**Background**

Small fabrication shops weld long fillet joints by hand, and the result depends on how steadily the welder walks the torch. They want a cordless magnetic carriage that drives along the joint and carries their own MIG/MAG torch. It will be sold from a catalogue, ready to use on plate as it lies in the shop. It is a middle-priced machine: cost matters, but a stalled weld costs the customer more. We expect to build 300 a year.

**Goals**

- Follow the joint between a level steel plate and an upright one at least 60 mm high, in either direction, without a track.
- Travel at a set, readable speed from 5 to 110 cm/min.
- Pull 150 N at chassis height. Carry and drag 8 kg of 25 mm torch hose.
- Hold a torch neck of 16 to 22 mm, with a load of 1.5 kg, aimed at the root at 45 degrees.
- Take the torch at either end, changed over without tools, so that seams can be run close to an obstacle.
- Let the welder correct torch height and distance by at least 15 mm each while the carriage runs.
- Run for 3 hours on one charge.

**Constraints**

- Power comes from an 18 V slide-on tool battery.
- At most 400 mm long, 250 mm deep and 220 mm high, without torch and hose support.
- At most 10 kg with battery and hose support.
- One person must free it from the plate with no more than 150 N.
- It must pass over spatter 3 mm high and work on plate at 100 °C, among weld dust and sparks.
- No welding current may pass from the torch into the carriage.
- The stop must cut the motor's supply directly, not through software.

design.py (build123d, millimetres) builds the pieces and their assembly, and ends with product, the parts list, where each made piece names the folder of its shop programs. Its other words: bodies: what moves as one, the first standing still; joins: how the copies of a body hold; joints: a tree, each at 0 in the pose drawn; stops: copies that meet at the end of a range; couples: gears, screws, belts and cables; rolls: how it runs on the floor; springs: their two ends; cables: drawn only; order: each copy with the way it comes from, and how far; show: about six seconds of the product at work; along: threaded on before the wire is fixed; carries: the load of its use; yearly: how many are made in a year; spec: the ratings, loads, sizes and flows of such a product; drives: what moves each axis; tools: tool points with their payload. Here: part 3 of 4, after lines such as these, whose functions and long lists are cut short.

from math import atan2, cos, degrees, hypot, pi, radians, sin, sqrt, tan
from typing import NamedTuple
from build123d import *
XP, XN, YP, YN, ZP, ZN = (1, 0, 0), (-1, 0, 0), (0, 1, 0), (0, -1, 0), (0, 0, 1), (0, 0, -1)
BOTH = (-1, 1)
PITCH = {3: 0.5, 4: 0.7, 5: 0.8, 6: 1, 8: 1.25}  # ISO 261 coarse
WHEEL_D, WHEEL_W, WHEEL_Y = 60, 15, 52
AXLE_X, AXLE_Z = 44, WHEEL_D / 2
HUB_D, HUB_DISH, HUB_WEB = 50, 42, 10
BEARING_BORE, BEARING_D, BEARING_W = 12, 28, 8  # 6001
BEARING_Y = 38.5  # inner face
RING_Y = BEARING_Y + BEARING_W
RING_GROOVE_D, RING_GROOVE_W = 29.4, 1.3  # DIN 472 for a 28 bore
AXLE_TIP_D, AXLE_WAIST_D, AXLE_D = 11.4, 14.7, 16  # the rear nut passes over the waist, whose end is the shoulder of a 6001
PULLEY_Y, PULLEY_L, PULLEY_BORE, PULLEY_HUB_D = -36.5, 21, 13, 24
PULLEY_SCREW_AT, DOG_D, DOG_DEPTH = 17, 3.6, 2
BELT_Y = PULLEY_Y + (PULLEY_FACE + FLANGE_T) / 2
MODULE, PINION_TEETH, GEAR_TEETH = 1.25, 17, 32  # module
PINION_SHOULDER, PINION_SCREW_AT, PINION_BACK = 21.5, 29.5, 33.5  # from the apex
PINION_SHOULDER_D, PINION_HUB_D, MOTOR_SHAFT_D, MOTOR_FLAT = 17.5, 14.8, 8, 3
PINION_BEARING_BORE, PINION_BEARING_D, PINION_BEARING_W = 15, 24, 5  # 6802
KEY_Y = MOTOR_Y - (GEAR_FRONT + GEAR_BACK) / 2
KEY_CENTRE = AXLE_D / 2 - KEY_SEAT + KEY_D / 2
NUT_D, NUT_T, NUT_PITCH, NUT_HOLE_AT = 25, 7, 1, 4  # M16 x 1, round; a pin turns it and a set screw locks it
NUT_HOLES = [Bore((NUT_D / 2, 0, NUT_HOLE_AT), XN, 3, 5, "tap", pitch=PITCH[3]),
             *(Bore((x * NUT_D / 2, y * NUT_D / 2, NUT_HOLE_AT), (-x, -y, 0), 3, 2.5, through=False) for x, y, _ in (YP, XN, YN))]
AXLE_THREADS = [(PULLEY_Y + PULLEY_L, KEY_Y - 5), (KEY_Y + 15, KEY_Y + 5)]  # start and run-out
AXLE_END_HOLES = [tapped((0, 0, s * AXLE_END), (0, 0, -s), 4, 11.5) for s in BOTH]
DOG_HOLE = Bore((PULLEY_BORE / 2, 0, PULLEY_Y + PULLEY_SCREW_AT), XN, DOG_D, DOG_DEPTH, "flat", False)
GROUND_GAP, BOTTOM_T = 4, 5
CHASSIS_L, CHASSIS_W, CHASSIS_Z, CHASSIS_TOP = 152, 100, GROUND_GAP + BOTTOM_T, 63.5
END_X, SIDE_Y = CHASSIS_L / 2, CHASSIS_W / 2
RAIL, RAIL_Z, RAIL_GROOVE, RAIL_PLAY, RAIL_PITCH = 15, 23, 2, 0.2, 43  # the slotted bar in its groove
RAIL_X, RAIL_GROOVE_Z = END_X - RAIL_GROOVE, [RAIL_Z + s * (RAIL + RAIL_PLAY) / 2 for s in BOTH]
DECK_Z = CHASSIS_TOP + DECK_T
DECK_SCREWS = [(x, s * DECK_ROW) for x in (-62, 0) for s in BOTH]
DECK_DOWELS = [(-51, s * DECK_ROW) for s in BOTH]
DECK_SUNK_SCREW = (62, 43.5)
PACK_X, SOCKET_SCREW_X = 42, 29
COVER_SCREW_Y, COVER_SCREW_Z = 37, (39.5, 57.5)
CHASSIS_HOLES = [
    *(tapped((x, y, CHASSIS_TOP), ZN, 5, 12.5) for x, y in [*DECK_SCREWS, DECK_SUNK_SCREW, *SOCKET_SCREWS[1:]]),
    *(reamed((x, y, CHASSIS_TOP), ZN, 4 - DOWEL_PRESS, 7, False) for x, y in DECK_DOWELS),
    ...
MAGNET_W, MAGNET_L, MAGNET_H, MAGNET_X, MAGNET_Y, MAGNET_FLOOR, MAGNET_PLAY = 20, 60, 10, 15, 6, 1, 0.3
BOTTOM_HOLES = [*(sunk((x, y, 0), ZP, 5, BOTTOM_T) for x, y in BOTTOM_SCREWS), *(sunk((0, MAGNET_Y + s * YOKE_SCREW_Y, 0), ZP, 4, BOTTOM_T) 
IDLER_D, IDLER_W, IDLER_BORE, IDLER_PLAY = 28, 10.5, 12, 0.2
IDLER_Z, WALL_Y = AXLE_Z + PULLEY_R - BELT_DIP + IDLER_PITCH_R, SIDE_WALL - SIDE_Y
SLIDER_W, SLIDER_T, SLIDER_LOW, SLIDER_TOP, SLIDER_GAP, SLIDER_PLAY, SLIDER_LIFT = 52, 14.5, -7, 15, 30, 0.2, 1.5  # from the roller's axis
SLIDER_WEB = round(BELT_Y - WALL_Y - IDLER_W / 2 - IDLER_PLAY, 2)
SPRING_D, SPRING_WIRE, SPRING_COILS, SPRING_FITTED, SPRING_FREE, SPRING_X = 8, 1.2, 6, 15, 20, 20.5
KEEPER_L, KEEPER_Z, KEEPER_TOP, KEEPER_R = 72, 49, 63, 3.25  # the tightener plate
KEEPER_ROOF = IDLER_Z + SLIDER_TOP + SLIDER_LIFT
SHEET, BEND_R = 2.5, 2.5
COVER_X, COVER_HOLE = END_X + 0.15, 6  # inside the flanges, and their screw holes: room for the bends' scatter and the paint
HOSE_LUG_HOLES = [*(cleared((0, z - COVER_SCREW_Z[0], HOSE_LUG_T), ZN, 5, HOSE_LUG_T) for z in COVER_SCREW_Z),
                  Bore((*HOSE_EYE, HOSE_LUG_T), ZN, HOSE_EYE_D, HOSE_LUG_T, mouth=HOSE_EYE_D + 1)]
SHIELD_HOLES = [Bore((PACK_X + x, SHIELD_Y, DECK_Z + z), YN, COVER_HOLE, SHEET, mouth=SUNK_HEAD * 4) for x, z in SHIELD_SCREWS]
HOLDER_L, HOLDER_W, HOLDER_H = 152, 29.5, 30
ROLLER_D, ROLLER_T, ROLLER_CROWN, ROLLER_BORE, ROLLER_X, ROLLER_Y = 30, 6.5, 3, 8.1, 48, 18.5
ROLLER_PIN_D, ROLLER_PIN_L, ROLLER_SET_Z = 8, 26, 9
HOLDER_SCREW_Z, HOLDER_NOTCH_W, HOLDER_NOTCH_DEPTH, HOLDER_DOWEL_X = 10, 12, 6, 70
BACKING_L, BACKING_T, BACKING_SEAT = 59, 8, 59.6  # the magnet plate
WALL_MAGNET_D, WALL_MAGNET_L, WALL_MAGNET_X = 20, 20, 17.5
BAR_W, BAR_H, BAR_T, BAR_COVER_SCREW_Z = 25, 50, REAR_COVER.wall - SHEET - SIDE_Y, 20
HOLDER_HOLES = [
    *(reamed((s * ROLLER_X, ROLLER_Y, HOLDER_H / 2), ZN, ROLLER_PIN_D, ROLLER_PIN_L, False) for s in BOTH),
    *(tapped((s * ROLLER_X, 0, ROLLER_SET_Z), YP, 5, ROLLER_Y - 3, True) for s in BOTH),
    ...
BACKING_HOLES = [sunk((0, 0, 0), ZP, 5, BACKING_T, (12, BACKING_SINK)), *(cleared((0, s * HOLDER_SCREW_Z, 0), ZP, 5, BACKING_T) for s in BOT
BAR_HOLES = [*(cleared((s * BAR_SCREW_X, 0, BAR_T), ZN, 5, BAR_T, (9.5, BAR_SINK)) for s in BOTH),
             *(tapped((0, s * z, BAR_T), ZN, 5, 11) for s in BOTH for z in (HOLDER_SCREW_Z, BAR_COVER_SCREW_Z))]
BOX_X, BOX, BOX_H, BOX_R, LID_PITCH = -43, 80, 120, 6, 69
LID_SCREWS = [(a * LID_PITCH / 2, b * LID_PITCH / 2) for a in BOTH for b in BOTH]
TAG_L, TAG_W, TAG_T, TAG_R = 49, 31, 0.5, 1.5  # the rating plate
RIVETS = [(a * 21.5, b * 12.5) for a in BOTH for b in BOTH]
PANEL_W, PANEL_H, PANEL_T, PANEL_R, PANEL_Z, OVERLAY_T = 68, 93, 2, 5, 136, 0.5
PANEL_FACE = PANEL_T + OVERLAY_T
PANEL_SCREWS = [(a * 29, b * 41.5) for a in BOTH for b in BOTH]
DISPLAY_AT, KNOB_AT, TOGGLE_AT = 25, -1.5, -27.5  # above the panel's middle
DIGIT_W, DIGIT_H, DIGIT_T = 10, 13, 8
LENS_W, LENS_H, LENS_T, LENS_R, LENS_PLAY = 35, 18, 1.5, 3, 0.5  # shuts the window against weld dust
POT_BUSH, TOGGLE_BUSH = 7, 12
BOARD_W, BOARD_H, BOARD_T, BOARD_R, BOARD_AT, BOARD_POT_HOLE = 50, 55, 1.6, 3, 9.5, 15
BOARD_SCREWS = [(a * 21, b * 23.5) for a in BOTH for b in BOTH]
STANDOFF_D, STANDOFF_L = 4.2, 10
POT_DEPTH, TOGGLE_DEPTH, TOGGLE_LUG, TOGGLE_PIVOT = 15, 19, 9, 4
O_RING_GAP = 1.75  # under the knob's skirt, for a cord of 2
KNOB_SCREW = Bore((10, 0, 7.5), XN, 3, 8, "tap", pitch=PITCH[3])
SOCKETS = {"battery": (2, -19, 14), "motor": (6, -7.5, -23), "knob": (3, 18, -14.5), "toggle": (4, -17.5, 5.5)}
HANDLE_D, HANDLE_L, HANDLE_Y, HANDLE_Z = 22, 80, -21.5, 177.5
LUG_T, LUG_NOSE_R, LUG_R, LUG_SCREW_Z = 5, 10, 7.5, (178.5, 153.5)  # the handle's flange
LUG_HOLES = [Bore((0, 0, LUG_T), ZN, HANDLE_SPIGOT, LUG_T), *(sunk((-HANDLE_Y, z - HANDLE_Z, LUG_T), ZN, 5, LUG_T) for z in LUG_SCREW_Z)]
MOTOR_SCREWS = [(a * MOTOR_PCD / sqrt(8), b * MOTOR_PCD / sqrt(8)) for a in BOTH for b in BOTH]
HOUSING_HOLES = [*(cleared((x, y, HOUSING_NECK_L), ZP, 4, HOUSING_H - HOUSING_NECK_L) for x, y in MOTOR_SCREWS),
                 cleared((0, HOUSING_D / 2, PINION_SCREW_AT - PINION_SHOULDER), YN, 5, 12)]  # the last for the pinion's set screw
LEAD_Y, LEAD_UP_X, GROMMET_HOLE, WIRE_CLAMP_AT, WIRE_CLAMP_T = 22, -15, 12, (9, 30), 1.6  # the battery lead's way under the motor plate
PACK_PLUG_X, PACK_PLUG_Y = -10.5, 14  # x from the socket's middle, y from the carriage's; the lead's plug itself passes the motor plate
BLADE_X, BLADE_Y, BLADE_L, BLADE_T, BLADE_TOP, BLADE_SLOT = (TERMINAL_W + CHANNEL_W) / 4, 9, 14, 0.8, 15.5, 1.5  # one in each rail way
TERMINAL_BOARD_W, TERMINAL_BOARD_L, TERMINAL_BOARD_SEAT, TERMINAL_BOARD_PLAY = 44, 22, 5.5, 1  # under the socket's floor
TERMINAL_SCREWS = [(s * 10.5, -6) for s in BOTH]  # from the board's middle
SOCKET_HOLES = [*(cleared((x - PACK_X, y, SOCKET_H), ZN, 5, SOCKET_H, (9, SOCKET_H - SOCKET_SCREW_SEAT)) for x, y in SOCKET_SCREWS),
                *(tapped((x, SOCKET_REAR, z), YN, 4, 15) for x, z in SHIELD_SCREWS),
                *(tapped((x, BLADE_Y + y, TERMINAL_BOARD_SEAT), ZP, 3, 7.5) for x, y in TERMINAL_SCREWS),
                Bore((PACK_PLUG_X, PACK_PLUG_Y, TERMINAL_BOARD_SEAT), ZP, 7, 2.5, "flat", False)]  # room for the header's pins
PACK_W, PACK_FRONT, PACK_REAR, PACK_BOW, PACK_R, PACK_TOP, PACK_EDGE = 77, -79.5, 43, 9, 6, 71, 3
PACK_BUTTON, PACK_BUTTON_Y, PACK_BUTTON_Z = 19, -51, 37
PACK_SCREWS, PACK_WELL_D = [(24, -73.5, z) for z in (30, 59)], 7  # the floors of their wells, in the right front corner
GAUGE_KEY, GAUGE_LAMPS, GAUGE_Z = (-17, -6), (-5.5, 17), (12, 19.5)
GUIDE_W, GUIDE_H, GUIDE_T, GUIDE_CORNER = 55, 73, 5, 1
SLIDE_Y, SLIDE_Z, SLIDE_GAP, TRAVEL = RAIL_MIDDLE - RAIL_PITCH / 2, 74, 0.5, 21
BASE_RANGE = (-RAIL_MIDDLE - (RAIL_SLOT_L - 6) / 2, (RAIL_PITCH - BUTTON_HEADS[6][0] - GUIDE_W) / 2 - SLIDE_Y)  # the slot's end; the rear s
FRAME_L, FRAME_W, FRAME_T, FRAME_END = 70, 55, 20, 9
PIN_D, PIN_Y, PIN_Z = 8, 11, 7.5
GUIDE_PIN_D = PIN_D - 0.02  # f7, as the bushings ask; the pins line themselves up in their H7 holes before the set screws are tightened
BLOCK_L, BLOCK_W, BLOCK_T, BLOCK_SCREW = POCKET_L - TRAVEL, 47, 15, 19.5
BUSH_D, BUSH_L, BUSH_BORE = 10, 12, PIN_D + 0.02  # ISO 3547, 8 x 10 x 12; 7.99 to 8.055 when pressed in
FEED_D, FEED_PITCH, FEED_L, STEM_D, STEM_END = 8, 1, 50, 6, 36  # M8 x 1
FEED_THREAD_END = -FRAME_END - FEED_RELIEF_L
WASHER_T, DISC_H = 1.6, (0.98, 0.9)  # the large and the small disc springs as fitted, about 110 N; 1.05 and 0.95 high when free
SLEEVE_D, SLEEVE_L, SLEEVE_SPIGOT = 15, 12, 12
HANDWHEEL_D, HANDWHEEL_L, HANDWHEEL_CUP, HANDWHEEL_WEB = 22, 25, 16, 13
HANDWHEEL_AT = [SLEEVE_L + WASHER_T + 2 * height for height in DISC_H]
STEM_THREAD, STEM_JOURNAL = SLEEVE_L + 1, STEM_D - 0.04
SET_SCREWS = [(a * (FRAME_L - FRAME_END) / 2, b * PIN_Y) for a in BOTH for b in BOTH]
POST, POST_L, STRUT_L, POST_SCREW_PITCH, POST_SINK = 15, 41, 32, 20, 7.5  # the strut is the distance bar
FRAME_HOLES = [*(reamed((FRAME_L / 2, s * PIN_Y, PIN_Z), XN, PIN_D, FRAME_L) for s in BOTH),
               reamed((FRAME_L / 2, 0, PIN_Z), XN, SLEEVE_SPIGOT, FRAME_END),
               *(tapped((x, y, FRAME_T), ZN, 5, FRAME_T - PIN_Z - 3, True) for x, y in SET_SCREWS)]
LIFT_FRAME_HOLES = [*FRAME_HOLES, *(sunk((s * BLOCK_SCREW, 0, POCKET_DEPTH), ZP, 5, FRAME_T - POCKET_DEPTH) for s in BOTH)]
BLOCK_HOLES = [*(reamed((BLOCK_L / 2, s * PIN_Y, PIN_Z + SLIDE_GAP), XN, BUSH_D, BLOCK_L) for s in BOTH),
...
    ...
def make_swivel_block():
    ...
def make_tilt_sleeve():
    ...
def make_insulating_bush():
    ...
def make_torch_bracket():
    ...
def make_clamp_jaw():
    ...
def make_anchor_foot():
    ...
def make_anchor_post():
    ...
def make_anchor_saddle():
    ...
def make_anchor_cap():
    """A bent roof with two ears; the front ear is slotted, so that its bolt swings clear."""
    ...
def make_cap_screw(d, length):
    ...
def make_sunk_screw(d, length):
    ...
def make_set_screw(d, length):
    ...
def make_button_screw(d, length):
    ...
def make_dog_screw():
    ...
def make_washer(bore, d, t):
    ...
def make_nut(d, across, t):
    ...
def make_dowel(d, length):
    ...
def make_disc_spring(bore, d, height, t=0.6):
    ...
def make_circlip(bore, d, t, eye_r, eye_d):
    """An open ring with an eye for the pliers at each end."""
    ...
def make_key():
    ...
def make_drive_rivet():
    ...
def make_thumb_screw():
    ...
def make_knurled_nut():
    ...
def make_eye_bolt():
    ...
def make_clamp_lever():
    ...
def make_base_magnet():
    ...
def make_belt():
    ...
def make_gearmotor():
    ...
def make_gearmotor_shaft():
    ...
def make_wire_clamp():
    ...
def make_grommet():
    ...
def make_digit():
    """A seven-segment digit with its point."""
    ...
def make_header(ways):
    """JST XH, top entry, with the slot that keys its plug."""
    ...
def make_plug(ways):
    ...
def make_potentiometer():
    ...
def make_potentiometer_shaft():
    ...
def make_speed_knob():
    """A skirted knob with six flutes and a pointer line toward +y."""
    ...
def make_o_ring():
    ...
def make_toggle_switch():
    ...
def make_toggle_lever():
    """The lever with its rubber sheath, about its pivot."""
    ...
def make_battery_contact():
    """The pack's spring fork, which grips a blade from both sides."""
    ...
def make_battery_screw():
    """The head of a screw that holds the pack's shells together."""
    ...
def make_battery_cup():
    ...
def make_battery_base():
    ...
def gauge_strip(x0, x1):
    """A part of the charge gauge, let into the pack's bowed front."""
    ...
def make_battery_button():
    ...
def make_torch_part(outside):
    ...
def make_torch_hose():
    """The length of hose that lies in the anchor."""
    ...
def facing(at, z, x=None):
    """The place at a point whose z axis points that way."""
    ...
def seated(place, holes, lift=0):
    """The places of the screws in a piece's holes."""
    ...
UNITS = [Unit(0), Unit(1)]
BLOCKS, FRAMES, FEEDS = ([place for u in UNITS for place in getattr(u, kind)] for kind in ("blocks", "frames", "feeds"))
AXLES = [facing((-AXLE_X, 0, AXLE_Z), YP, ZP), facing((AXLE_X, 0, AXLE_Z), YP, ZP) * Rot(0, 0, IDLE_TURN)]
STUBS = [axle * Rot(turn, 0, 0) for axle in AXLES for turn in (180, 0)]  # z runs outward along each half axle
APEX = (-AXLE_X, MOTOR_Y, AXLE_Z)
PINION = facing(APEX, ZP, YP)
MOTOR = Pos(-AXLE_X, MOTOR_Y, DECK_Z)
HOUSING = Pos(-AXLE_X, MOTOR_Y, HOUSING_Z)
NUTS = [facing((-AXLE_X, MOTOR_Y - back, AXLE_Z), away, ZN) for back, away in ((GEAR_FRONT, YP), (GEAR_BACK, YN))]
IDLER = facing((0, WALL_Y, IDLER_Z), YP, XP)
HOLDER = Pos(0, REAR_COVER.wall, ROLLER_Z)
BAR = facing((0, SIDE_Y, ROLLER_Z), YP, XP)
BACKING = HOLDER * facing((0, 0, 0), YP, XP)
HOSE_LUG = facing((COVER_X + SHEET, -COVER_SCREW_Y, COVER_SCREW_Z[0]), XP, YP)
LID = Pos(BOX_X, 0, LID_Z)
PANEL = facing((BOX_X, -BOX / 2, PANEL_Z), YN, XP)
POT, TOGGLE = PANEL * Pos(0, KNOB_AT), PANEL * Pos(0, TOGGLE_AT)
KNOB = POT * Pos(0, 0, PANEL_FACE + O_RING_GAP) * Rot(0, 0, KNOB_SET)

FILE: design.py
BOARD = PANEL * Pos(0, BOARD_AT, PANEL_T - STANDOFF_L) * Rot(0, 180, 0)
LUG = facing((BOX_X + BOX / 2, HANDLE_Y, HANDLE_Z), XP, YP)
PACK = Pos(PACK_X, 0, DECK_Z)
TERMINAL_BOARD = PACK * Pos(0, BLADE_Y, TERMINAL_BOARD_SEAT) * Rot(0, 180, 0)
HEADERS = {name: BOARD * Pos(x, y, BOARD_T) for name, (_, x, y) in SOCKETS.items()}
PACK_HEADER = TERMINAL_BOARD * Pos(-PACK_PLUG_X, PACK_PLUG_Y - BLADE_Y, BOARD_T)
WIRE_CLAMP = facing((*WIRE_CLAMP_AT, CHASSIS_TOP), ZN, XP)
TORCH = UNITS[0].bracket * facing((0, 0, JAW_FACE + JAW_GAP / 2), YP, XP)
JAWS = [TORCH * Rot(0, 0, turn) * Pos(0, JAW_GAP / 2) for turn in (0, 180)]
ANCHOR = Pos(BOX_X + BOX / 2 + LUG_T + HANDLE_L - FOOT / 2, HANDLE_Y, HANDLE_Z) * Rot(ANCHOR_TILT, 0, 0)
SADDLE = ANCHOR * Pos(0, MAST_Y, MAST_TOP - SADDLE_SEAT)
HOSE = SADDLE * Pos(0, 0, SADDLE_T + HOSE_GRIPPED_D / 2)


def copies(piece, places, z=0):
    """A copy at each place, so far along its z axis."""
    return [place * Pos(0, 0, z) * piece for place in places]


if __name__ == "__main__":
    sunk_m5, button_m5, long_button_m5, cap_m5 = make_sunk_screw(5, 16), make_button_screw(5, 10), make_button_screw(5, 16), make_cap_screw(5, 12)
    set_m5, washer_m6 = make_set_screw(5, 8), make_washer(6.4, 12, WASHER_T)
    discs = [[f * Pos(0, 0, HANDWHEEL_AT[j] - DISC_H[j]) * Rot(turn, 0, 0) for f in FEEDS[j::2] for turn in (180, 0)] for j in (0, 1)]
    wheels = [f * Pos(0, 0, HANDWHEEL_AT[k % 2]) for k, f in enumerate(FEEDS)]
    assembly = Compound(children=[
        Pos() * make_chassis(),  # Chassis-1
        Pos(0, 0, GROUND_GAP) * make_bottom_plate(),  # Bottom plate-1
        *copies(sunk_m5, seated(Pos(0, 0, GROUND_GAP), BOTTOM_HOLES[:4])),  # Bottom screw
        *copies(make_base_magnet(), [Pos(s * MAGNET_X, MAGNET_Y, GROUND_GAP + MAGNET_FLOOR) for s in BOTH]),  # Base magnet
        Pos(0, MAGNET_Y, GROUND_GAP + MAGNET_FLOOR + MAGNET_H) * make_magnet_yoke(),  # Magnet yoke-1
        *copies(make_sunk_screw(4, 16), seated(Pos(0, 0, GROUND_GAP), BOTTOM_HOLES[4:])),  # Yoke screw

        AXLES[0] * make_drive_axle(),  # Drive axle-1
        AXLES[1] * make_idle_axle(),  # Idle axle-1
        facing(APEX, YN, ZP) * make_bevel_gear(),  # Bevel gear-1
        AXLES[0] * Pos(KEY_CENTRE, 0, KEY_Y) * make_key(),  # Woodruff key-1
        *copies(make_adjusting_nut(), NUTS),  # Adjusting nut
        *copies(make_set_screw(3, 4), [nut * facing((AXLE_D / 2, 0, NUT_HOLE_AT), XP) for nut in NUTS], 4),  # Nut set screw
        AXLES[0] * Pos(0, 0, PULLEY_Y) * make_drive_pulley(),  # Drive pulley-1
        AXLES[1] * Pos(0, 0, PULLEY_Y) * make_idle_pulley(),  # Idle pulley-1
        *copies(make_dog_screw(), [axle * facing(DOG_HOLE.at, XP) for axle in AXLES], 12 - DOG_DEPTH),  # Pulley set screw
        *copies(make_axle_sleeve(), AXLES, -BEARING_Y),  # Axle sleeve
        facing((0, BELT_Y, AXLE_Z), YN, XP) * make_belt(),  # Toothed belt-1
        *copies(make_washer(BEARING_BORE, 17.1, BEARING_W), STUBS, BEARING_Y),  # Bearing inner ring
        *copies(make_washer(17.7, BEARING_D, BEARING_W), STUBS, BEARING_Y),  # Bearing outer ring
        *copies(make_circlip(24.4, RING_GROOVE_D, 1.2, 11.6, 4.6), STUBS, RING_Y),  # Retaining ring
        *copies(make_spacer_washer(), STUBS, RING_Y),  # Spacer washer
        *copies(make_wheel_hub(), STUBS, WHEEL_Y),  # Wheel hub
        *copies(make_tyre(), STUBS, WHEEL_Y),  # Tyre
        *copies(make_washer(4.3, 16, 1.5), STUBS, WHEEL_Y + HUB_WEB),  # Wheel washer
        *copies(make_washer(4.1, 7.6, 0.9), STUBS, WHEEL_Y + HUB_WEB + 1.5),  # Spring washer
        *copies(make_cap_screw(4, 12), STUBS, WHEEL_Y + HUB_WEB + 2.4),  # Wheel screw
        Pos(0, WALL_Y, KEEPER_Z) * make_tightener_plate(),  # Tightener plate-1
        Pos(0, WALL_Y, IDLER_Z) * make_tightener(),  # Tightener-1
        IDLER * make_tightener_pin(),  # Tightener pin-1
        IDLER * Pos(0, 0, SLIDER_WEB + IDLER_PLAY) * make_tightener_roller(),  # Tightener roller-1
        facing((0, -SIDE_Y, IDLER_Z), YN) * make_washer(5.3, 10, 1),  # Tightener washer-1
        facing((0, -SIDE_Y - 1, IDLER_Z), YN) * make_cap_screw(5, 25),  # Tightener lock screw-1
        *copies(make_tightener_spring(), [Pos(s * SPRING_X, BELT_Y, KEEPER_ROOF - SPRING_FITTED) for s in BOTH]),  # Tightener spring
        *copies(make_sunk_screw(5, 20), seated(Pos(), CHASSIS_HOLES[-2:])),  # Tightener screw

        Pos(0, 0, CHASSIS_TOP) * make_motor_plate(),  # Motor plate-1
        *copies(make_dowel(4, 12), [Pos(x, y, DECK_Z - 12) for x, y in DECK_DOWELS]),  # Plate dowel
        *copies(long_button_m5, [Pos(x, y, DECK_Z) for x, y in DECK_SCREWS]),  # Plate screw
        Pos(*DECK_SUNK_SCREW, DECK_Z) * sunk_m5,  # Sunk plate screw-1
        MOTOR * make_gearmotor(),  # Gearmotor-1
        MOTOR * Rot(0, 0, 90) * make_gearmotor_shaft(),  # Gearmotor shaft-1
        HOUSING * make_pinion_housing(),  # Pinion housing-1
        *copies(make_cap_screw(4, 20), seated(HOUSING, HOUSING_HOLES[:4])),  # Motor screw
        HOUSING * make_washer(PINION_BEARING_BORE, 17.9, PINION_BEARING_W),  # Pinion bearing inner ring-1
        HOUSING * make_washer(18.5, PINION_BEARING_D, PINION_BEARING_W),  # Pinion bearing outer ring-1
        PINION * make_bevel_pinion(),  # Bevel pinion-1
        PINION * facing((MOTOR_FLAT + 6, 0, PINION_SCREW_AT), XP) * make_set_screw(5, 6),  # Pinion set screw-1
        Pos(LEAD_UP_X, LEAD_Y, CHASSIS_TOP) * make_grommet(),  # Grommet-1
        WIRE_CLAMP * make_wire_clamp(),  # Wire clamp-1
        WIRE_CLAMP * Pos(0, 0, WIRE_CLAMP_T) * make_button_screw(4, 6),  # Wire clamp screw-1

        Rot(0, 0, 180) * make_front_cover(),  # Front cover-1
        Pos() * make_rear_cover(),  # Rear cover-1
        *copies(button_m5, [facing((a * COVER_X, b * COVER_SCREW_Y, z), (a, 0, 0)) for a in BOTH for b in BOTH if (a, b) != (1, -1) for z in COVER_SCREW_Z], SHEET),  # Cover screw
        HOSE_LUG * make_hose_lug(),  # Hose lug-1
        *copies(long_button_m5, seated(HOSE_LUG, HOSE_LUG_HOLES[:2])),  # Hose lug screw
        BAR * make_holder_bar(),  # Holder bar-1
        *copies(make_cap_screw(5, 20), seated(BAR, BAR_HOLES[:2])),  # Bar screw
        *copies(cap_m5, [BAR * Pos(0, s * BAR_COVER_SCREW_Z, BAR_T + SHEET) for s in BOTH]),  # Rear cover screw
        HOLDER * make_roller_holder(),  # Roller holder-1
        *copies(make_cap_screw(5, 35), [BACKING * Pos(0, s * HOLDER_SCREW_Z, HOLDER_W - HOLDER_NOTCH_DEPTH) for s in BOTH]),  # Holder screw
        *copies(make_dowel(5, 12), [BACKING * Pos(s * HOLDER_DOWEL_X, 0, -6) for s in BOTH]),  # Holder dowel
        BACKING * make_magnet_plate(),  # Magnet plate-1
        *copies(make_sunk_screw(5, 12), seated(BACKING, BACKING_HOLES[:1])),  # Magnet plate screw
        *copies(make_washer(0, WALL_MAGNET_D, WALL_MAGNET_L), [BACKING * Pos(s * WALL_MAGNET_X, 0, BACKING_T) for s in BOTH]),  # Wall magnet
        *copies(make_guide_roller(), [HOLDER * Pos(s * ROLLER_X, ROLLER_Y) for s in BOTH]),  # Guide roller
        *copies(make_dowel(ROLLER_PIN_D, ROLLER_PIN_L), seated(HOLDER, HOLDER_HOLES[:2], -ROLLER_PIN_L)),  # Roller pin
        *copies(make_set_screw(5, 12), seated(HOLDER, HOLDER_HOLES[2:4], 12 + ROLLER_PIN_D / 2 - ROLLER_Y)),  # Roller set screw

        Pos(BOX_X, 0, DECK_Z) * make_box_body(),  # Box body-1
        *copies(sunk_m5, [facing((BOX_X + x, y, CHASSIS_TOP), ZN) for x, y in LID_SCREWS]),  # Box screw
        LID * make_lid(),  # Lid-1
        *copies(button_m5, [LID * Pos(x, y, SHEET) for x, y in LID_SCREWS]),  # Lid screw
        LID * Pos(0, 0, SHEET) * make_rating_plate(),  # Rating plate-1
        *copies(make_drive_rivet(), [LID * Pos(x, y, SHEET + TAG_T) for x, y in RIVETS]),  # Drive rivet
        LUG * make_handle_flange(),  # Handle flange-1
        LUG * Pos(0, 0, LUG_T) * make_handle(),  # Handle-1
        *copies(sunk_m5, seated(LUG, LUG_HOLES[1:])),  # Handle screw
        PANEL * make_panel_plate(),  # Panel plate-1
        PANEL * Pos(0, 0, PANEL_T) * make_overlay(),  # Overlay-1
        PANEL * Pos(0, DISPLAY_AT, PANEL_T - LENS_T) * make_display_lens(),  # Display lens-1
        *copies(make_button_screw(3, 8), [PANEL * Pos(x, y, PANEL_FACE) for x, y in PANEL_SCREWS]),  # Panel screw
        *copies(make_washer(3, STANDOFF_D, STANDOFF_L), [BOARD * Pos(x, y, -STANDOFF_L) for x, y in BOARD_SCREWS]),  # Standoff
        BOARD * make_control_board(),  # Control board-1
        *copies(make_washer(3.2, 6, 0.4), [BOARD * Pos(x, y, BOARD_T) for x, y in BOARD_SCREWS]),  # Toothed washer
        *copies(make_button_screw(3, 6), [BOARD * Pos(x, y, BOARD_T + 0.4) for x, y in BOARD_SCREWS]),  # Board screw
        *copies(make_digit(), [PANEL * Pos(k * DIGIT_W, DISPLAY_AT, PANEL_T - STANDOFF_L) for k in (-1, 0, 1)]),  # LED digit
        *copies(make_header(2), [HEADERS["battery"], PACK_HEADER]),  # Power header
        *copies(make_plug(2), [HEADERS["battery"], PACK_HEADER]),  # Power plug
        HEADERS["knob"] * make_header(3),  # Control header-1
        HEADERS["knob"] * make_plug(3),  # Control plug-1
        HEADERS["toggle"] * make_header(4),  # Toggle header-1
        HEADERS["toggle"] * make_plug(4),  # Toggle plug-1
        HEADERS["motor"] * make_header(6),  # Drive header-1
        HEADERS["motor"] * make_plug(6),  # Drive plug-1
        POT * make_potentiometer(),  # Potentiometer-1
        POT * make_potentiometer_shaft(),  # Potentiometer shaft-1
        POT * Pos(0, 0, PANEL_FACE) * make_nut(POT_BUSH, 10, 2),  # Potentiometer nut-1
        POT * Pos(0, 0, PANEL_FACE + O_RING_GAP / 2) * make_o_ring(),  # Knob seal-1
        KNOB * make_speed_knob(),  # Speed knob-1
        *copies(make_set_screw(3, 5), seated(KNOB, [KNOB_SCREW], -2)),  # Knob set screw
        TOGGLE * make_toggle_switch(),  # Toggle switch-1
        TOGGLE * Pos(0, 0, TOGGLE_PIVOT) * make_toggle_lever(),  # Toggle lever-1
        TOGGLE * Pos(0, 0, PANEL_FACE) * Rot(0, 0, 30) * make_nut(TOGGLE_BUSH, 19, 6),  # Boot nut-1

        Pos() * make_battery_cover(),  # Battery cover-1
        *copies(make_sunk_screw(4, 16), seated(Pos(), SHIELD_HOLES)),  # Battery cover screw
        PACK * make_battery_socket(),  # Battery socket-1
        *copies(cap_m5, seated(PACK, SOCKET_HOLES[:1])),  # Short socket screw
        *copies(make_cap_screw(5, 20), seated(PACK, SOCKET_HOLES[1:4])),  # Socket screw
        TERMINAL_BOARD * make_terminal_board(),  # Terminal board-1
        *copies(make_button_screw(3, 8), [TERMINAL_BOARD * Pos(x, y, BOARD_T) for x, y in TERMINAL_SCREWS]),  # Terminal screw
        *copies(make_battery_blade(), [PACK * facing((s * BLADE_X, BLADE_Y, TERMINAL_BOARD_SEAT), XP, YP) for s in BOTH], -BLADE_T / 2),  # Battery blade
        PACK * make_battery_base(),  # Battery-1
        PACK * make_battery_cup(),  # Battery cup-1
        *copies(make_battery_contact(), [PACK * Pos(s * BLADE_X, BLADE_Y) for s in BOTH]),  # Battery contact
        *copies(make_battery_screw(), [PACK * facing(at, XP) for at in PACK_SCREWS]),  # Battery screw
        *copies(make_battery_button(), [PACK * facing((s * PACK_W / 2, PACK_BUTTON_Y, PACK_BUTTON_Z), (s, 0, 0), YP) for s in BOTH], -2),  # Battery button
        PACK * gauge_strip(*GAUGE_KEY),  # Gauge key-1
        PACK * gauge_strip(*GAUGE_LAMPS),  # Gauge window-1

        *copies(make_slotted_bar(), [u.rail for u in UNITS]),  # Slotted bar
        *copies(make_button_screw(6, 30), [facing((a * RAIL_X, b * RAIL_PITCH / 2, RAIL_Z), (a, 0, 0)) * Pos(0, 0, RAIL + GUIDE_T * (b < 0)) for a in BOTH for b in BOTH]),  # Base screw
        *copies(make_guide_plate(), [u.guide for u in UNITS]),  # Guide plate
        *copies(sunk_m5, [place for u in UNITS for place in seated(u.guide, GUIDE_HOLES)]),  # Guide screw
        *copies(make_feed_block(), BLOCKS),  # Feed block
        *copies(sunk_m5, [place for u in UNITS for place in seated(u.frames[0], LIFT_FRAME_HOLES[-2:])]),  # Block screw
        *copies(make_washer(BUSH_BORE, BUSH_D + 0.02, BUSH_L), [b * facing((a * BLOCK_L / 2, s * PIN_Y, PIN_Z + SLIDE_GAP), (-a, 0, 0)) for b in BLOCKS for a in BOTH for s in BOTH]),  # Bushing
        *copies(make_vertical_frame(), FRAMES[::2]),  # Vertical frame
        *copies(make_horizontal_frame(), FRAMES[1::2]),  # Horizontal frame
        *copies(make_dowel(GUIDE_PIN_D, FRAME_L), [place for f in FRAMES for place in seated(f, FRAME_HOLES[:2], -FRAME_L)]),  # Guide pin
        *copies(set_m5, [f * Pos(x, y, PIN_Z + GUIDE_PIN_D / 2 + 8) for f in FRAMES for x, y in SET_SCREWS]),  # Pin set screw
        *copies(make_feed_screw(), FEEDS),  # Feed screw
        *copies(make_feed_sleeve(), FEEDS),  # Feed sleeve
        *copies(make_spring_seat(), FEEDS[::2], SLEEVE_L),  # Spring seat
        *copies(washer_m6, FEEDS[1::2], SLEEVE_L),  # Sleeve washer
        *copies(make_disc_spring(8.2, 16, DISC_H[0]), discs[0]),  # Large disc spring
        *copies(make_disc_spring(6.2, 12.5, DISC_H[1]), discs[1]),  # Small disc spring
        *copies(make_handwheel(), wheels),  # Handwheel
        *copies(washer_m6, wheels, HANDWHEEL_WEB),  # Handwheel washer
        *copies(make_nut(6, 10, 5.2), wheels, HANDWHEEL_WEB + WASHER_T),  # Handwheel nut
        *copies(make_distance_bar(), [u.strut for u in UNITS]),  # Distance bar
        *copies(make_post(), [u.post for u in UNITS]),  # Post
        *copies(make_cap_screw(5, 30), [place for u in UNITS for place in seated(u.post, POST_HOLES)]),  # Post screw
        *copies(make_swivel_block(), [u.swivel for u in UNITS]),  # Swivel block
        *copies(cap_m5, [u.post * facing((0, s * SPIGOT_NECK_D / 2 - KEEP_SCREW_GAP * (s < 0), POST_L + SWIVEL_SCREW_Z), (0, s, 0)) for u in UNITS for s in BOTH], 12),  # Swivel screw
        *copies(make_tilt_sleeve(), [u.tilt for u in UNITS], -COLLAR_SEATS[1] - TILT_SLEEVE_L - 0.1),  # Tilt sleeve
        *copies(make_insulating_bush(), [u.tilt * facing((0, 0, z), into) for u in UNITS for z, into in ((COLLAR_SEATS[0] - SWIVEL_T, ZP), (-COLLAR_SEATS[1], ZN))]),  # Insulating bush
        *copies(make_cap_screw(5, 10), [u.swivel for u in UNITS], TILT_Z + TILT_SLEEVE_OUTSIDE[1][0] + 10),  # Tilt screw
        *copies(make_torch_bracket(), [u.bracket for u in UNITS]),  # Torch bracket
        *copies(make_washer(10.1, 15, SHIM_T), [u.bracket for u in UNITS], -SWIVEL_T),  # Bracket washer
        *copies(make_circlip(CLIP_GROOVE_D, 13.2, 1, 6.5, 3.2), [u.bracket for u in UNITS], CLIP_GROOVE_AT + 0.05),  # Bracket circlip
        *copies(make_thumb_screw(), [u.bracket * facing((0, 0, JAW_FACE - JAW_FLOOR), ZN) for u in UNITS], 40),  # Thumb screw
        *copies(make_clamp_jaw(), JAWS),  # Clamp jaw
        *copies(make_cap_screw(5, 30), [place for jaw in JAWS for place in seated(jaw, JAW_HOLES[:1])]),  # Jaw screw
        *copies(make_cap_screw(4, 6), [place for jaw in JAWS for place in seated(jaw, JAW_HOLES[-1:])]),  # Stop screw

        ANCHOR * make_anchor_foot(),  # Anchor foot-1
        *copies(make_clamp_lever(), [ANCHOR * facing(FOOT_HOLES[2].at, XP, YN), ANCHOR * Pos(FOOT_HOLES[3].at) * Rot(0, 0, 195)]),  # Clamp lever
        ANCHOR * Pos(0, MAST_Y) * make_anchor_post(),  # Anchor post-1
        SADDLE * make_anchor_saddle(),  # Anchor saddle-1
        SADDLE * Pos(0, 0, SADDLE_T) * make_sunk_screw(6, 20),  # Saddle screw-1
        *copies(make_dowel(6, SADDLE_W), seated(SADDLE, SADDLE_HOLES[2:], -SADDLE_W)),  # Swing pin
        *copies(make_eye_bolt(), [SADDLE * Pos(0, s * SWING_Y, SADDLE_T / 2) for s in BOTH]),  # Eye bolt
        SADDLE * Pos(0, 0, CAP_Z) * make_anchor_cap(),  # Anchor cap-1
        *copies(make_knurled_nut(), [SADDLE * Pos(0, s * SWING_Y, CAP_Z + SHEET) for s in BOTH]),  # Knurled nut

        TORCH * make_torch_part(TORCH_NECK),  # Torch neck-1
        TORCH * make_torch_part(TORCH_COLLAR),  # Torch collar-1
        TORCH * make_torch_part(TORCH_GRIP),  # Torch grip-1
        TORCH * make_torch_part(TORCH_TAIL),  # Torch tail-1
        HOSE * make_torch_hose(),  # Torch hose-1
    ])


# ================================================================ product
ALUMINIUM, FREE_CUTTING, SHEET_STEEL, MILD_STEEL, BRASS = "aluminium 6061-T6", "free-cutting steel 11SMnPb30", "steel DC01", "mild steel S235", "brass C360"
BLACK, RED, BLACKENED = "#2a2c2c anodised", "#e0202e paint", "blackened steel"
GEARMOTOR = "DC gear motor 18 V 25 W, 42 mm planetary 353:1 with ball-bearing output, 3.5 N m at 16 rpm and 1.1 A, 5 N m briefly, with Hall encoder"
BATTERY = "slide-on lithium-ion tool battery pack 18 V 5.2 Ah, with protection circuit, thermistor and charge gauge"
POTENTIOMETER = "sealed potentiometer 10k linear, 300 degrees, M7 bush, 6 mm shaft"
SWITCH = "toggle switch on-off-on 24 V 6 A, M12 bush, with rubber boot"
MIG_TORCH = "MIG/MAG torch with a 16 mm neck"


def n(name, *numbers):
    """The names of copies."""
    return [f"{name}-{k}" for k in numbers or (1,)]


def each(k, *names):
    return [f"{name}-{k}" for name in names]


def share(name, k, count):
    """The k-th set of so many copies."""
    return n(name, *range(k * count + 1, (k + 1) * count + 1))


def point(place, x=0, y=0, z=0):
    return [round(v, 3) for v in (place * Pos(x, y, z)).position]


def way(place, direction=ZP):
    return [round(v, 6) for v in (place * Pos(direction)).position - place.position]


def thread(male, d, pitch, start, end, x=0, y=0):
    return {"male": male, "d": d, "pitch": pitch, "from": [x, y, start], "to": [x, y, end]}


def threads(holes):
    return [{"male": False, "d": h.d, "pitch": h.pitch, "from": list(h.at), "to": list(Vector(h.at) + Vector(h.into) * h.depth)} for h in holes if h.kind == "tap"]


def made(material, finish, *names, **more):
    return {name: {"folder": name.lower().replace(" ", "_"), "material": material, "finish": finish, **more} for name in names}


def bought(what, *names, **more):
    return {name: {"bought": what, **more} for name in names}


PIECES = {
    **made(ALUMINIUM, BLACK, "Chassis", "Bottom plate", "Motor plate", "Pinion housing", "Tightener", "Tightener plate", "Holder bar", "Roller holder",
           "Slotted bar", "Guide plate", "Vertical frame", "Horizontal frame", "Distance bar", "Swivel block", "Clamp jaw"),

    **made(ALUMINIUM, BLACK, "Handwheel", threads=[thread(False, STEM_D, PITCH[STEM_D], 0, HANDWHEEL_WEB)]),
    **made("aluminium 6063-T6", BLACK, "Box body"),
    **made("aluminium 5052-H32", BLACK, "Lid", "Panel plate"),
    **made("aluminium 5052-H32", "aluminium", "Rating plate"),
    **made(ALUMINIUM, "aluminium", "Wheel hub", "Drive pulley", "Idle pulley"),
    **made(ALUMINIUM, RED, "Anchor foot", "Anchor post", "Anchor saddle"),
    **made(SHEET_STEEL, RED, "Front cover", "Rear cover"),
    **made("structural steel S355", RED, "Battery cover", "Anchor cap", "Hose lug"),
    **made(MILD_STEEL, "zinc steel", "Magnet yoke", "Magnet plate"),
    **made(MILD_STEEL, BLACKENED, "Handle", "Handle flange"),
    **made("steel C45", BLACKENED, "Drive axle", threads=[*(thread(True, AXLE_D, NUT_PITCH, *span) for span in AXLE_THREADS), *threads(AXLE_END_HOLES)]),
    **made("steel C45", BLACKENED, "Idle axle"),
    **made("case-hardening steel 16MnCr5", "steel", "Bevel gear", "Bevel pinion"),
    **made("alloy steel 42CrMo4", BLACKENED, "Tilt sleeve"),  # bar quenched and tempered to 30 HRC
    **made("phenolic laminate", "#3c2c22 plastic", "Insulating bush"),
    **made(FREE_CUTTING, BLACKENED, "Spacer washer", "Axle sleeve", "Feed sleeve", "Spring seat", "Post", "Torch bracket", "Tightener pin"),
    **made(FREE_CUTTING, BLACKENED, "Adjusting nut", threads=[thread(False, AXLE_D, NUT_PITCH, 0, NUT_T), *threads(NUT_HOLES)]),
    **made(FREE_CUTTING, BLACKENED, "Feed screw",
           threads=[thread(True, FEED_D, FEED_PITCH, -FRAME_END - FEED_L, FEED_THREAD_END), thread(True, STEM_D, PITCH[STEM_D], STEM_END, STEM_THREAD)]),
    **made("aluminium 7075-T6", "aluminium", "Feed block", threads=threads(BLOCK_HOLES)),
    **made(BRASS, "brass", "Guide roller"),
    **made("brass C260", "tin", "Battery blade"),
    **made("acetal (POM)", "black plastic", "Battery socket"),
    **made("acetal (POM)", "white plastic", "Tightener roller"),
    **made("silicone", "dark grey rubber", "Tyre"),
    **made("spring steel", "steel", "Tightener spring"),
    **made("PET", "#55203c plastic", "Overlay"),
    **made("PC", "clear", "Display lens"),
    **made("FR4", "green plastic", "Control board", "Terminal board"),

    **bought("ISO10642 M5x16", "Bottom screw", "Sunk plate screw", "Box screw", "Handle screw", "Guide screw", "Block screw", finish=BLACKENED),
    **bought("ISO10642 M5x20", "Tightener screw"),
    **bought("ISO10642 M5x12", "Magnet plate screw"),
    **bought("ISO10642 M4x16", "Yoke screw", "Battery cover screw"),
    **bought("ISO10642 M6x20", "Saddle screw"),
    **bought("ISO7380 M5x10", "Cover screw", "Lid screw", finish="zinc steel"),
    **bought("ISO7380 M5x16", "Plate screw", "Hose lug screw", finish="zinc steel"),
    **bought("ISO7380 M6x30", "Base screw", finish="zinc steel"),
    **bought("ISO7380 M4x6", "Wire clamp screw"),
    **bought("ISO7380 M3x8", "Panel screw", finish="zinc steel"),
    **bought("ISO7380 M3x8", "Terminal screw"),
    **bought("ISO7380 M3x6", "Board screw"),
    **bought("ISO4762 M4x12", "Wheel screw"),
    **bought("ISO4762 M4x20", "Motor screw"),
    **bought("ISO4762 M4x6", "Stop screw", finish=BLACKENED),
    **bought("ISO4762 M5x12", "Rear cover screw", "Short socket screw", "Swivel screw", finish=BLACKENED),
    **bought("ISO4762 M5x10", "Tilt screw", finish=BLACKENED),
    **bought("ISO4762 M5x25", "Tightener lock screw"),
    **bought("ISO4762 M5x20", "Bar screw", "Socket screw"),
    **bought("ISO4762 M5x30", "Post screw", "Jaw screw", finish=BLACKENED),
    **bought("ISO4762 M5x35", "Holder screw", finish=BLACKENED),
    **bought("ISO4026 M5x6", "Pinion set screw"),
    **bought("ISO4026 M5x8", "Pin set screw", finish=BLACKENED),
    **bought("ISO4026 M5x12", "Roller set screw"),
    **bought("ISO4026 M3x5", "Knob set screw"),
    **bought("brass-tipped set screw M3x4", "Nut set screw", material="steel", finish=BLACKENED, threads=[thread(True, 3, PITCH[3], 0, -4)]),
    **bought("dog-point set screw ISO 4028 M5x12", "Pulley set screw", material="steel", finish=BLACKENED, threads=[thread(True, 5, PITCH[5], 0, -9.5)]),
    **bought("knurled thumb screw DIN 464 M6x40, fully threaded", "Thumb screw", material="steel", finish=BLACKENED, threads=[thread(True, 6, PITCH[6], 0, -40)]),
    **bought("knurled nut DIN 466 M6", "Knurled nut", material="steel", finish="steel", threads=[thread(False, 6, PITCH[6], 0, 15)]),
    **bought("eye bolt DIN 444 LB M6x50, threaded up to the eye", "Eye bolt", material="steel", finish="steel", threads=[thread(True, 6, PITCH[6], 9, 50)]),
    **bought("adjustable clamping lever with screw M6x25", "Clamp lever", material="zinc", finish="black paint", grams=32, threads=[thread(True, 6, PITCH[6], 0, -25)]),
    **bought("ISO4032 M6", "Handwheel nut"),
    **bought("ISO7089 M5", "Tightener washer"),
    **bought("ISO7089 M6", "Sleeve washer", "Handwheel washer"),
    **bought("washer 4.3 x 16 x 1.5", "Wheel washer", material="steel", finish="zinc steel"),
    **bought("spring washer DIN 127 B4", "Spring washer", material="spring steel", finish="zinc steel"),
    **bought("toothed washer DIN 6798 A3.2", "Toothed washer", material="spring steel", finish="zinc steel"),
    **bought("shim washer 10.1 x 15 x 1", "Bracket washer", material="steel", finish="steel"),
    **bought("disc spring DIN 2093, 16 x 8.2 x 0.6, 1.05 high when free", "Large disc spring", material="spring steel", finish=BLACKENED),
    **bought("disc spring DIN 2093, 12.5 x 6.2 x 0.6, 0.95 high when free", "Small disc spring", material="spring steel", finish=BLACKENED),
    **bought("circlip DIN 472, 28 x 1.2", "Retaining ring", material="spring steel", finish=BLACKENED, flexible=True),
    **bought("circlip DIN 471, 10 x 1", "Bracket circlip", material="spring steel", finish=BLACKENED, flexible=True),
    **bought("Woodruff key DIN 6888, 3 x 5 x 13", "Woodruff key", material="steel", finish="steel"),
    **bought("ISO2338 4x12", "Plate dowel"),
    **bought("ISO2338 5x12", "Holder dowel"),
    **bought("ISO2338 6x30", "Swing pin"),
    **bought("ISO2338 8x26", "Roller pin"),
    **bought("hardened and ground shaft 8 f7, 70 long, chamfered", "Guide pin", material="hardened shaft steel", finish="steel"),
    **bought("round-head grooved pin ISO 8746, 2 x 6", "Drive rivet", material="steel", finish="zinc steel"),
    **bought("STANDOFF M3x10", "Standoff"),
    **bought("BEARING 6001", "Bearing inner ring", "Bearing outer ring"),
    **bought("BEARING 6802", "Pinion bearing inner ring", "Pinion bearing outer ring"),
    **bought("PTFE-lined bronze bushing ISO 3547, 8 x 10 x 12", "Bushing", material="bronze", finish="bronze"),
    **bought("toothed belt HTD 285-5M-9, high-torque grade with glass cords, 300 N working pull", "Toothed belt", material="rubber CR", finish="black rubber", grams=10),
    **bought("NdFeB block magnet N42SH (150 C), 60 x 20 x 10", "Base magnet", material="NdFeB", finish="nickel", grams=90),
    **bought("NdFeB disc magnet N42SH (150 C), 20 x 20", "Wall magnet", material="NdFeB", finish="nickel", grams=47),  # behind 1.3 of the holder's wall
    **bought("ORING 12x2", "Knob seal"),
    **bought("rubber grommet for a 12 mm hole in 5 mm plate", "Grommet", material="rubber", finish="black rubber"),
    **bought("nylon cable clip for 4 mm", "Wire clamp", material="PA6", finish="white plastic"),
    **bought(GEARMOTOR, "Gearmotor", material="steel", finish="zinc steel", grams=560, threads=[thread(False, 4, PITCH[4], 0, 9, x, y) for x, y in MOTOR_SCREWS]),
    **bought(GEARMOTOR, "Gearmotor shaft", material="steel", finish="steel", grams=15),
    **bought(POTENTIOMETER, "Potentiometer", material="brass", finish="nickel", grams=9, threads=[thread(True, POT_BUSH, 0.75, 0, 6.5)]),
    **bought(POTENTIOMETER, "Potentiometer shaft", material="steel", finish="steel", grams=4),
    **bought("panel nut M7x0.75", "Potentiometer nut", material="brass", finish="nickel", threads=[thread(False, POT_BUSH, 0.75, 0, 2)]),
    **bought("fluted pointer knob 23 mm for a 6 mm shaft", "Speed knob", material="bakelite", finish="black plastic", threads=threads([KNOB_SCREW])),
    **bought(SWITCH, "Toggle switch", material="bakelite", finish="black plastic", grams=18, threads=[thread(True, TOGGLE_BUSH, 0.75, 0, 9)]),
    **bought(SWITCH, "Toggle lever", material="brass", finish="#4a4644 plastic", grams=4),
    **bought("sealing boot nut M12x0.75", "Boot nut", material="brass", finish="#4a4644 plastic", threads=[thread(False, TOGGLE_BUSH, 0.75, 0, 6)]),
    **bought("seven-segment LED digit 10 mm, red, common cathode, SC39-11", "LED digit", material="PBT", finish="#ff4a40 plastic", grams=1),
    **{name: {"bought": f"JST XH {kind}, {ways} ways, 3 A", "material": "PA6", "finish": "white plastic"}
       for use, ways in (("Power", 2), ("Control", 3), ("Toggle", 4), ("Drive", 6)) for kind in ("header", "plug") for name in [f"{use} {kind}"]},
    **bought(BATTERY, "Battery", material="PA6", finish="#1c2030 plastic", grams=250),
    **bought(BATTERY, "Battery cup", material="PA6", finish="#66748a plastic", grams=440),
    **bought(BATTERY, "Battery contact", material="phosphor bronze", finish="tin"),
    **bought(BATTERY, "Battery screw", material="steel", finish="zinc steel"),
    **bought(BATTERY, "Battery button", "Gauge key", material="PA6", finish="#8ee04a plastic"),
    **bought(BATTERY, "Gauge window", material="PC", finish="grey plastic"),

    **bought(MIG_TORCH, "Torch neck", material="brass", finish="brass", grams=220, prop=True),
    **bought(MIG_TORCH, "Torch collar", material="PA6", finish="#4a5c9c plastic", grams=40, prop=True),
    **bought(MIG_TORCH, "Torch grip", material="PA6", finish="#8c8676 plastic", grams=140, prop=True),
    **bought(MIG_TORCH, "Torch tail", material="PA6", finish="#3c3c3a plastic", grams=50, prop=True),
    **bought("torch hose 25 mm", "Torch hose", material="rubber", finish="#6c6c62 rubber", grams=25, prop=True),
}


def axle_body(k, *own):
    wheels = ("Bearing inner ring", "Spacer washer", "Wheel hub", "Tyre", "Wheel washer", "Spring washer", "Wheel screw")
    return [*own, *each(k + 1, "Pulley set screw", "Axle sleeve"), *(copy for name in wheels for copy in share(name, k, 2))]


def put(names, direction, travel):
    return {"put": names, "from": list(direction), "travel": travel}


def group(name, first, *steps):
    return {"group": name, "steps": [{"put": first}, *steps]}


def joint(name, kind, on, at, axis, **more):
    """A joint that moves the body of its own name."""
    return {"name": name, "type": kind, "on": on, "moves": name, "at": list(at), "axis": list(axis), **more}


TORCH_PARTS = each(1, "Torch neck", "Torch collar", "Torch grip", "Torch tail")
PACK_PARTS = [*each(1, "Battery", "Battery cup", "Gauge key", "Gauge window"), *(copy for k in (1, 2) for copy in each(k, "Battery contact", "Battery button", "Battery screw"))]
HEADER_NAMES = each(1, "Power header", "Control header", "Toggle header", "Drive header")
PLUG_NAMES = [name.replace("header", "plug") for name in HEADER_NAMES]
FOUR = (1, 2, 3, 4)

BODIES = {
    "carriage": ["Chassis-1"],
    "drive axle": axle_body(0, *each(1, "Drive axle", "Bevel gear", "Woodruff key", "Drive pulley"), *n("Adjusting nut", 1, 2), *n("Nut set screw", 1, 2)),
    "idle axle": axle_body(1, "Idle axle-1", "Idle pulley-1"),
    "motor shaft": each(1, "Gearmotor shaft", "Bevel pinion", "Pinion set screw", "Pinion bearing inner ring"),
    "tightener": each(1, "Tightener", "Tightener pin", "Tightener washer", "Tightener lock screw"),
    "tightener roller": ["Tightener roller-1"],
    "left roller": ["Guide roller-1"],
    "right roller": ["Guide roller-2"],
    "speed knob": each(1, "Potentiometer shaft", "Speed knob", "Knob set screw"),
    "toggle": ["Toggle lever-1"],
}
JOINTS = [
    joint("drive axle", "hinge", "carriage", point(AXLES[0]), YP),
    joint("idle axle", "hinge", "carriage", point(AXLES[1]), YP),
    joint("motor shaft", "hinge", "carriage", point(MOTOR), ZP),
    joint("tightener", "slide", "carriage", point(IDLER), ZP, range=[0, SLIDER_LIFT], holds_by=["Tightener-1", "Chassis-1"]),
    joint("tightener roller", "hinge", "tightener", (0, BELT_Y, IDLER_Z), YP),
    *(joint(f"{u.name} roller", "hinge", "carriage", point(HOLDER, BOTH[u.k] * ROLLER_X, ROLLER_Y), ZP) for u in UNITS),
    joint("speed knob", "hinge", "carriage", point(POT), YP, range=[KNOB_SET - 150, KNOB_SET + 150], holds_by=["Knob seal-1", "Speed knob-1"]),
    joint("toggle", "hinge", "carriage", point(TOGGLE, z=TOGGLE_PIVOT), ZP, range=[-15, 15], holds_by=["Toggle switch-1", "Toggle lever-1"]),
]
COUPLES = [
    {"follows": "motor shaft", "drive": "drive axle", "ratio": GEAR_TEETH / PINION_TEETH, "between": ["Bevel pinion-1", "Bevel gear-1"]},
    {"follows": "idle axle", "drive": "drive axle", "between": ["Idle pulley-1", "Drive pulley-1"], "belt": "Toothed belt-1"},
]
STOPS = [{"joint": "tightener", "at": 0, "between": ["Tightener roller-1", "Toothed belt-1"]},
         {"joint": "tightener", "at": SLIDER_LIFT, "between": ["Tightener-1", "Tightener plate-1"]}]
JOINS = [
    *([f"Tyre-{k}", f"Wheel hub-{k}", "overmould"] for k in FOUR),
    *([f"Bearing outer ring-{k}", "Chassis-1", "press"] for k in FOUR),
    *([f"Bearing inner ring-{k}", "Drive axle-1" if k < 3 else "Idle axle-1", "press"] for k in FOUR),
    ["Pinion bearing outer ring-1", "Pinion housing-1", "press"],
    ["Pinion bearing inner ring-1", "Bevel pinion-1", "press"],
    ["Tightener pin-1", "Tightener-1", "press"],
    *([f"Standoff-{k}", "Panel plate-1", "press"] for k in FOUR),  # self-clinching: the sheet flows under their heads
    *([f"Drive rivet-{k}", "Lid-1", "press"] for k in FOUR),
    *([f"{pin}-{k}", seat, "press"] for pin, seat in (("Plate dowel", "Chassis-1"), ("Holder dowel", "Roller holder-1"), ("Swing pin", "Anchor saddle-1")) for k in (1, 2)),
    *([name, "Terminal board-1", "solder"] for name in ["Power header-2", *n("Battery blade", 1, 2)]),
    *([name, "Control board-1", "solder"] for name in [*HEADER_NAMES, *n("LED digit", 1, 2, 3)]),
    *([plug, header, "press"] for plug, header in [*zip(PLUG_NAMES, HEADER_NAMES), each(2, "Power plug", "Power header")]),  # held by their contacts and two small ramps, and pulled by hand
    *([magnet, iron, "magnet"] for kind, iron in (("Base magnet", "Magnet yoke-1"), ("Wall magnet", "Magnet plate-1")) for magnet in n(kind, 1, 2)),  # unlike poles out
    ["Handle-1", "Handle flange-1", "weld"],  # a TIG plug weld fills the recess behind the spigot; its metal is left out
    *(["Overlay-1", under, "glue"] for under in each(1, "Panel plate", "Display lens")),  # self-adhesive film
    ["Battery-1", "Battery socket-1", "snap"],  # the pack's two buttons draw its sprung latches in; they are drawn as arms of its case
    ["Anchor foot-1", "Handle-1", "clamp"],  # with their levers loose, foot and post turn and slide; they are drawn as set
    ["Anchor foot-1", "Anchor post-1", "clamp"],
]
SLIDE_STEPS = []

for u in UNITS:
    one, inward = u.k + 1, [-v for v in u.out]
    base, lift, cross, swivel, tilt = (f"{u.name} {what}" for what in ("base", "lift", "cross", "swivel", "tilt"))
    BODIES[base] = [*each(one, "Slotted bar", "Guide plate"), *share("Guide screw", u.k, 4)]
    BODIES[lift] = [f"Vertical frame-{one}", *share("Block screw", u.k, 2)]
    BODIES[cross] = [*each(one, "Horizontal frame", "Distance bar", "Post"), *share("Post screw", u.k, 2)]
    BODIES[swivel] = [*each(one, "Swivel block", "Tilt sleeve", "Tilt screw"), *share("Insulating bush", u.k, 2), *share("Swivel screw", u.k, 2)]
    BODIES[tilt] = each(one, "Torch bracket", "Bracket washer", "Bracket circlip", "Thumb screw")
    ends = [end - BASE_SET[u.k] for end in BASE_RANGE]
    JOINTS.append(joint(base, "slide", "carriage", point(u.rail), YP, range=ends, holds_by=[f"Base screw-{2 * one}", f"Slotted bar-{one}"]))
    STOPS += [{"joint": base, "at": at, "between": [copy, f"Base screw-{2 * one}"]} for at, copy in zip(ends, each(one, "Slotted bar", "Guide plate"))]
    stages = []
    for j, (body, below, frame, discs, axis, setting) in enumerate(((lift, base, f"Vertical frame-{one}", "Large disc spring", ZP, LIFT_SET[u.k]),
                                                                    (cross, lift, f"Horizontal frame-{one}", "Small disc spring", YP, CROSS_SET[u.k]))):
        i, wheel, outward = 2 * u.k + j, f"{body} handwheel", way(u.feeds[j])
        feed_block, feed_screw, sleeve = each(i + 1, "Feed block", "Feed screw", "Feed sleeve")
        bushings, springs, ends = share("Bushing", i, 4), share(discs, u.k, 2), [s * TRAVEL / 2 - setting for s in BOTH]
        seat = each(one, "Spring seat", "Sleeve washer")[j]
        BODIES[below] += [feed_block, *bushings]
        BODIES[body] += [sleeve, *share("Guide pin", i, 2), *share("Pin set screw", i, 4), seat]
        BODIES[wheel] = [feed_screw, *each(i + 1, "Handwheel", "Handwheel washer", "Handwheel nut"), *springs]
        JOINTS += [joint(body, "slide", below, point(u.blocks[j], z=PIN_Z + SLIDE_GAP), axis, range=ends),
                   joint(wheel, "hinge", body, point(u.feeds[j]), axis, range=[360 * end / FEED_PITCH for end in ends], holds_by=[springs[0], seat])]
        COUPLES.append({"follows": body, "drive": wheel, "ratio": FEED_PITCH / 360, "between": [feed_block, feed_screw]})
        STOPS += [{"joint": body, "at": end, "between": [frame, feed_block]} for end in ends]
        JOINS += [[sleeve, frame, "press"], *([bushing, feed_block, "press"] for bushing in bushings)]
        SLIDE_STEPS.append(group(f"{body} block", [feed_block], put(bushings[:2], way(u.feeds[j], ZN), 15), put(bushings[2:], outward, 15)))
        stages.append([put(share("Guide pin", i, 2), outward, 75), put(share("Pin set screw", i, 4), u.out, 12), put([feed_screw], outward, 65),
                       *(put([copy], outward, 50) for copy in [sleeve, seat, *springs, *each(i + 1, "Handwheel", "Handwheel washer", "Handwheel nut")])])
    JOINTS += [joint(swivel, "hinge", cross, point(u.swivel), ZP, range=SWIVEL_RANGE[u.k], holds_by=[f"Swivel screw-{2 * one}", f"Post-{one}"]),
               joint(tilt, "hinge", swivel, point(u.tilt), XP, holds_by=[f"Insulating bush-{2 * one}", f"Torch bracket-{one}"], **TILT_LIMITS[u.k])]
    SLIDE_STEPS += [
        group(f"{u.name} holder", n("Swivel block", one), put(n("Tilt sleeve", one), inward, 25),
              put(n("Insulating bush", 2 * one - 1), inward, 15), put(n("Insulating bush", 2 * one), u.out, 15), put(n("Torch bracket", one), u.out, 30),
              put(n("Bracket washer", one), inward, 10), put(n("Bracket circlip", one), inward, 10), put(n("Thumb screw", one), inward, 45),
              put(n("Tilt screw", one), ZP, 15), put(n("Post", one), ZN, 20), put(n("Swivel screw", 2 * one - 1), YN, 15), put(n("Swivel screw", 2 * one), YP, 15)),
        group(f"{u.name} slide", n("Vertical frame", one), put([f"@{cross} block"], u.out, 20), put(share("Block screw", u.k, 2), inward, 40),
              put([f"@{lift} block"], inward, 25), *stages[0], put(n("Horizontal frame", one), u.out, 25), *stages[1],
              put(n("Guide plate", one), inward, 20), put(share("Guide screw", u.k, 4)[2:], inward, 20),
              put(n("Slotted bar", one), inward, 20), put(share("Guide screw", u.k, 4)[:2], u.out, 60),
              put(n("Distance bar", one), YP, 20), put([f"@{u.name} holder"], YP, 30), put(share("Post screw", u.k, 2), YP, 40)),
        put([f"@{u.name} slide"], u.out, 30), put(share("Base screw", u.k, 2), u.out, 80)]
# Jaws, thumb screws and the anchor's eye bolts are drawn done up, with no joints of their own; the clamp slides onto either bracket
BODIES["left tilt"] += [*n("Clamp jaw", 1, 2), *n("Jaw screw", 1, 2), *n("Stop screw", 1, 2), *TORCH_PARTS]

# Set screws, the front swivel screws, and the screws of motor, yoke, socket and handle go in with medium thread locker; gears, feed screws and roller pins are greased.
# Both axles are built on the bench, and go into the chassis from below with the belt on them. The battery lead is laid in the drive head.
# The backlash is set through the open underside: a pin turns the two nuts, and their set screws lock them. The bottom plate follows.
ORDER = [
    group("handle", ["Handle flange-1"], put(["Handle-1"], XP, 10)),
    group("geared axle", ["Drive axle-1"], put(["Adjusting nut-1"], YP, 60), put(["Woodruff key-1"], ZP, 10), put(["Bevel gear-1"], YN, 75),
          put(["Adjusting nut-2"], YN, 60), put(["Drive pulley-1"], YN, 50), put(["Pulley set screw-1"], way(AXLES[0], XP), 15), put(["Axle sleeve-1"], YN, 30)),
    group("second axle", ["Idle axle-1"], put(["Idle pulley-1"], YN, 50), put(["Pulley set screw-2"], way(AXLES[1], XP), 15), put(["Axle sleeve-2"], YN, 30)),
    group("belt drive", ["@geared axle"], put(["Toothed belt-1"], YN, 40), put(["@second axle"], YN, 100)),
    {"put": ["Chassis-1"]},
    put(n("Plate dowel", 1, 2), ZP, 15),
    put(["@belt drive"], ZN, 45),
    *(step for k, stub in enumerate(STUBS, 1) for step in (
        put(each(k, "Bearing inner ring", "Bearing outer ring"), way(stub), 30), put(n("Retaining ring", k), way(stub), 20), put(n("Spacer washer", k), way(stub), 20))),
    group("tightener", ["Tightener pin-1"], put(["Tightener roller-1"], YN, 20), put(["Tightener-1"], YN, 20),
          put(n("Tightener spring", 1, 2), ZP, 20), put(["Tightener plate-1"], ZP, 20)),
    put(["@tightener"], ZP, 40), put(n("Tightener screw", 1, 2), YN, 25), put(["Tightener washer-1"], YN, 10), put(["Tightener lock screw-1"], YN, 30),
    *(step for k, stub in enumerate(STUBS, 1) for step in (  # each tyre is moulded on its hub, not pushed on
        group(f"wheel {k}", n("Wheel hub", k), put(n("Tyre", k), way(stub), 20)), put([f"@wheel {k}"], way(stub), 20),
        *(put(n(name, k), way(stub), 20) for name in ("Wheel washer", "Spring washer", "Wheel screw")))),
    group("pinion", ["Pinion housing-1"], put(each(1, "Pinion bearing inner ring", "Pinion bearing outer ring"), ZN, 10), put(["Bevel pinion-1"], ZN, 20)),
    group("drive head", ["Motor plate-1"], put(each(1, "Gearmotor", "Gearmotor shaft"), ZP, 30), put(["@pinion"], ZN, 25),
          put(n("Motor screw", *FOUR), ZN, 25), put(["Pinion set screw-1"], YP, 20),
          put(["Grommet-1"], ZN, 10), put(["Box body-1"], ZP, 125), put(n("Box screw", *FOUR), ZN, 20), put(["Wire clamp-1"], ZN, 10), put(["Wire clamp screw-1"], ZN, 10)),
    put(["@drive head"], ZP, 30), put([*n("Plate screw", *FOUR), "Sunk plate screw-1"], ZP, 20),
    put(n("Nut set screw", 1, 2), ZN, 15),
    group("terminals", ["Terminal board-1"], put(["Power header-2"], ZN, 10), put(n("Battery blade", 1, 2), ZP, 10)),
    group("socket", ["Battery socket-1"], put(["@terminals"], ZN, 20), put(n("Terminal screw", 1, 2), ZN, 15)),
    put(["@socket"], ZP, 30), put(["Short socket screw-1", *n("Socket screw", 1, 2, 3)], ZP, 35), put(["Power plug-2"], ZN, 65),
    group("magnet base", ["Bottom plate-1"], put(n("Base magnet", 1, 2), ZP, 15), put(["Magnet yoke-1"], ZP, 15), put(n("Yoke screw", 1, 2), ZN, 20)),
    put(["@magnet base"], ZN, 30), put(n("Bottom screw", *FOUR), ZN, 20),
    put(["@handle"], XP, 15), put(n("Handle screw", 1, 2), XP, 20),
    put(["Holder bar-1"], YP, 25), put(n("Bar screw", 1, 2), YP, 35),
    put(["Front cover-1"], YN, 120), put(["Rear cover-1"], YP, 50),
    put(share("Cover screw", 0, 4), XN, 20), put(n("Cover screw", 5, 6), XP, 20), put(["Hose lug-1"], XP, 20), put(n("Hose lug screw", 1, 2), XP, 20), put(n("Rear cover screw", 1, 2), YP, 15),
    group("roller holder", ["Roller holder-1"], put(n("Guide roller", 1, 2), YP, 30), put(n("Roller pin", 1, 2), ZP, 30), put(n("Roller set screw", 1, 2), YN, 20),
          put(n("Holder dowel", 1, 2), YN, 10), put(n("Wall magnet", 1, 2), YN, 30), put(["Magnet plate-1"], YN, 15), put(["Magnet plate screw-1"], YN, 20)),
    put(["@roller holder"], YP, 15), put(n("Holder screw", 1, 2), YP, 45),
    put(["Battery cover-1"], YP, 90), put(n("Battery cover screw", 1, 2, 3), YP, 20),
    group("board", ["Control board-1"], put(HEADER_NAMES, YP, 10), *(put(n("LED digit", k), YN, 10) for k in (1, 2, 3))),
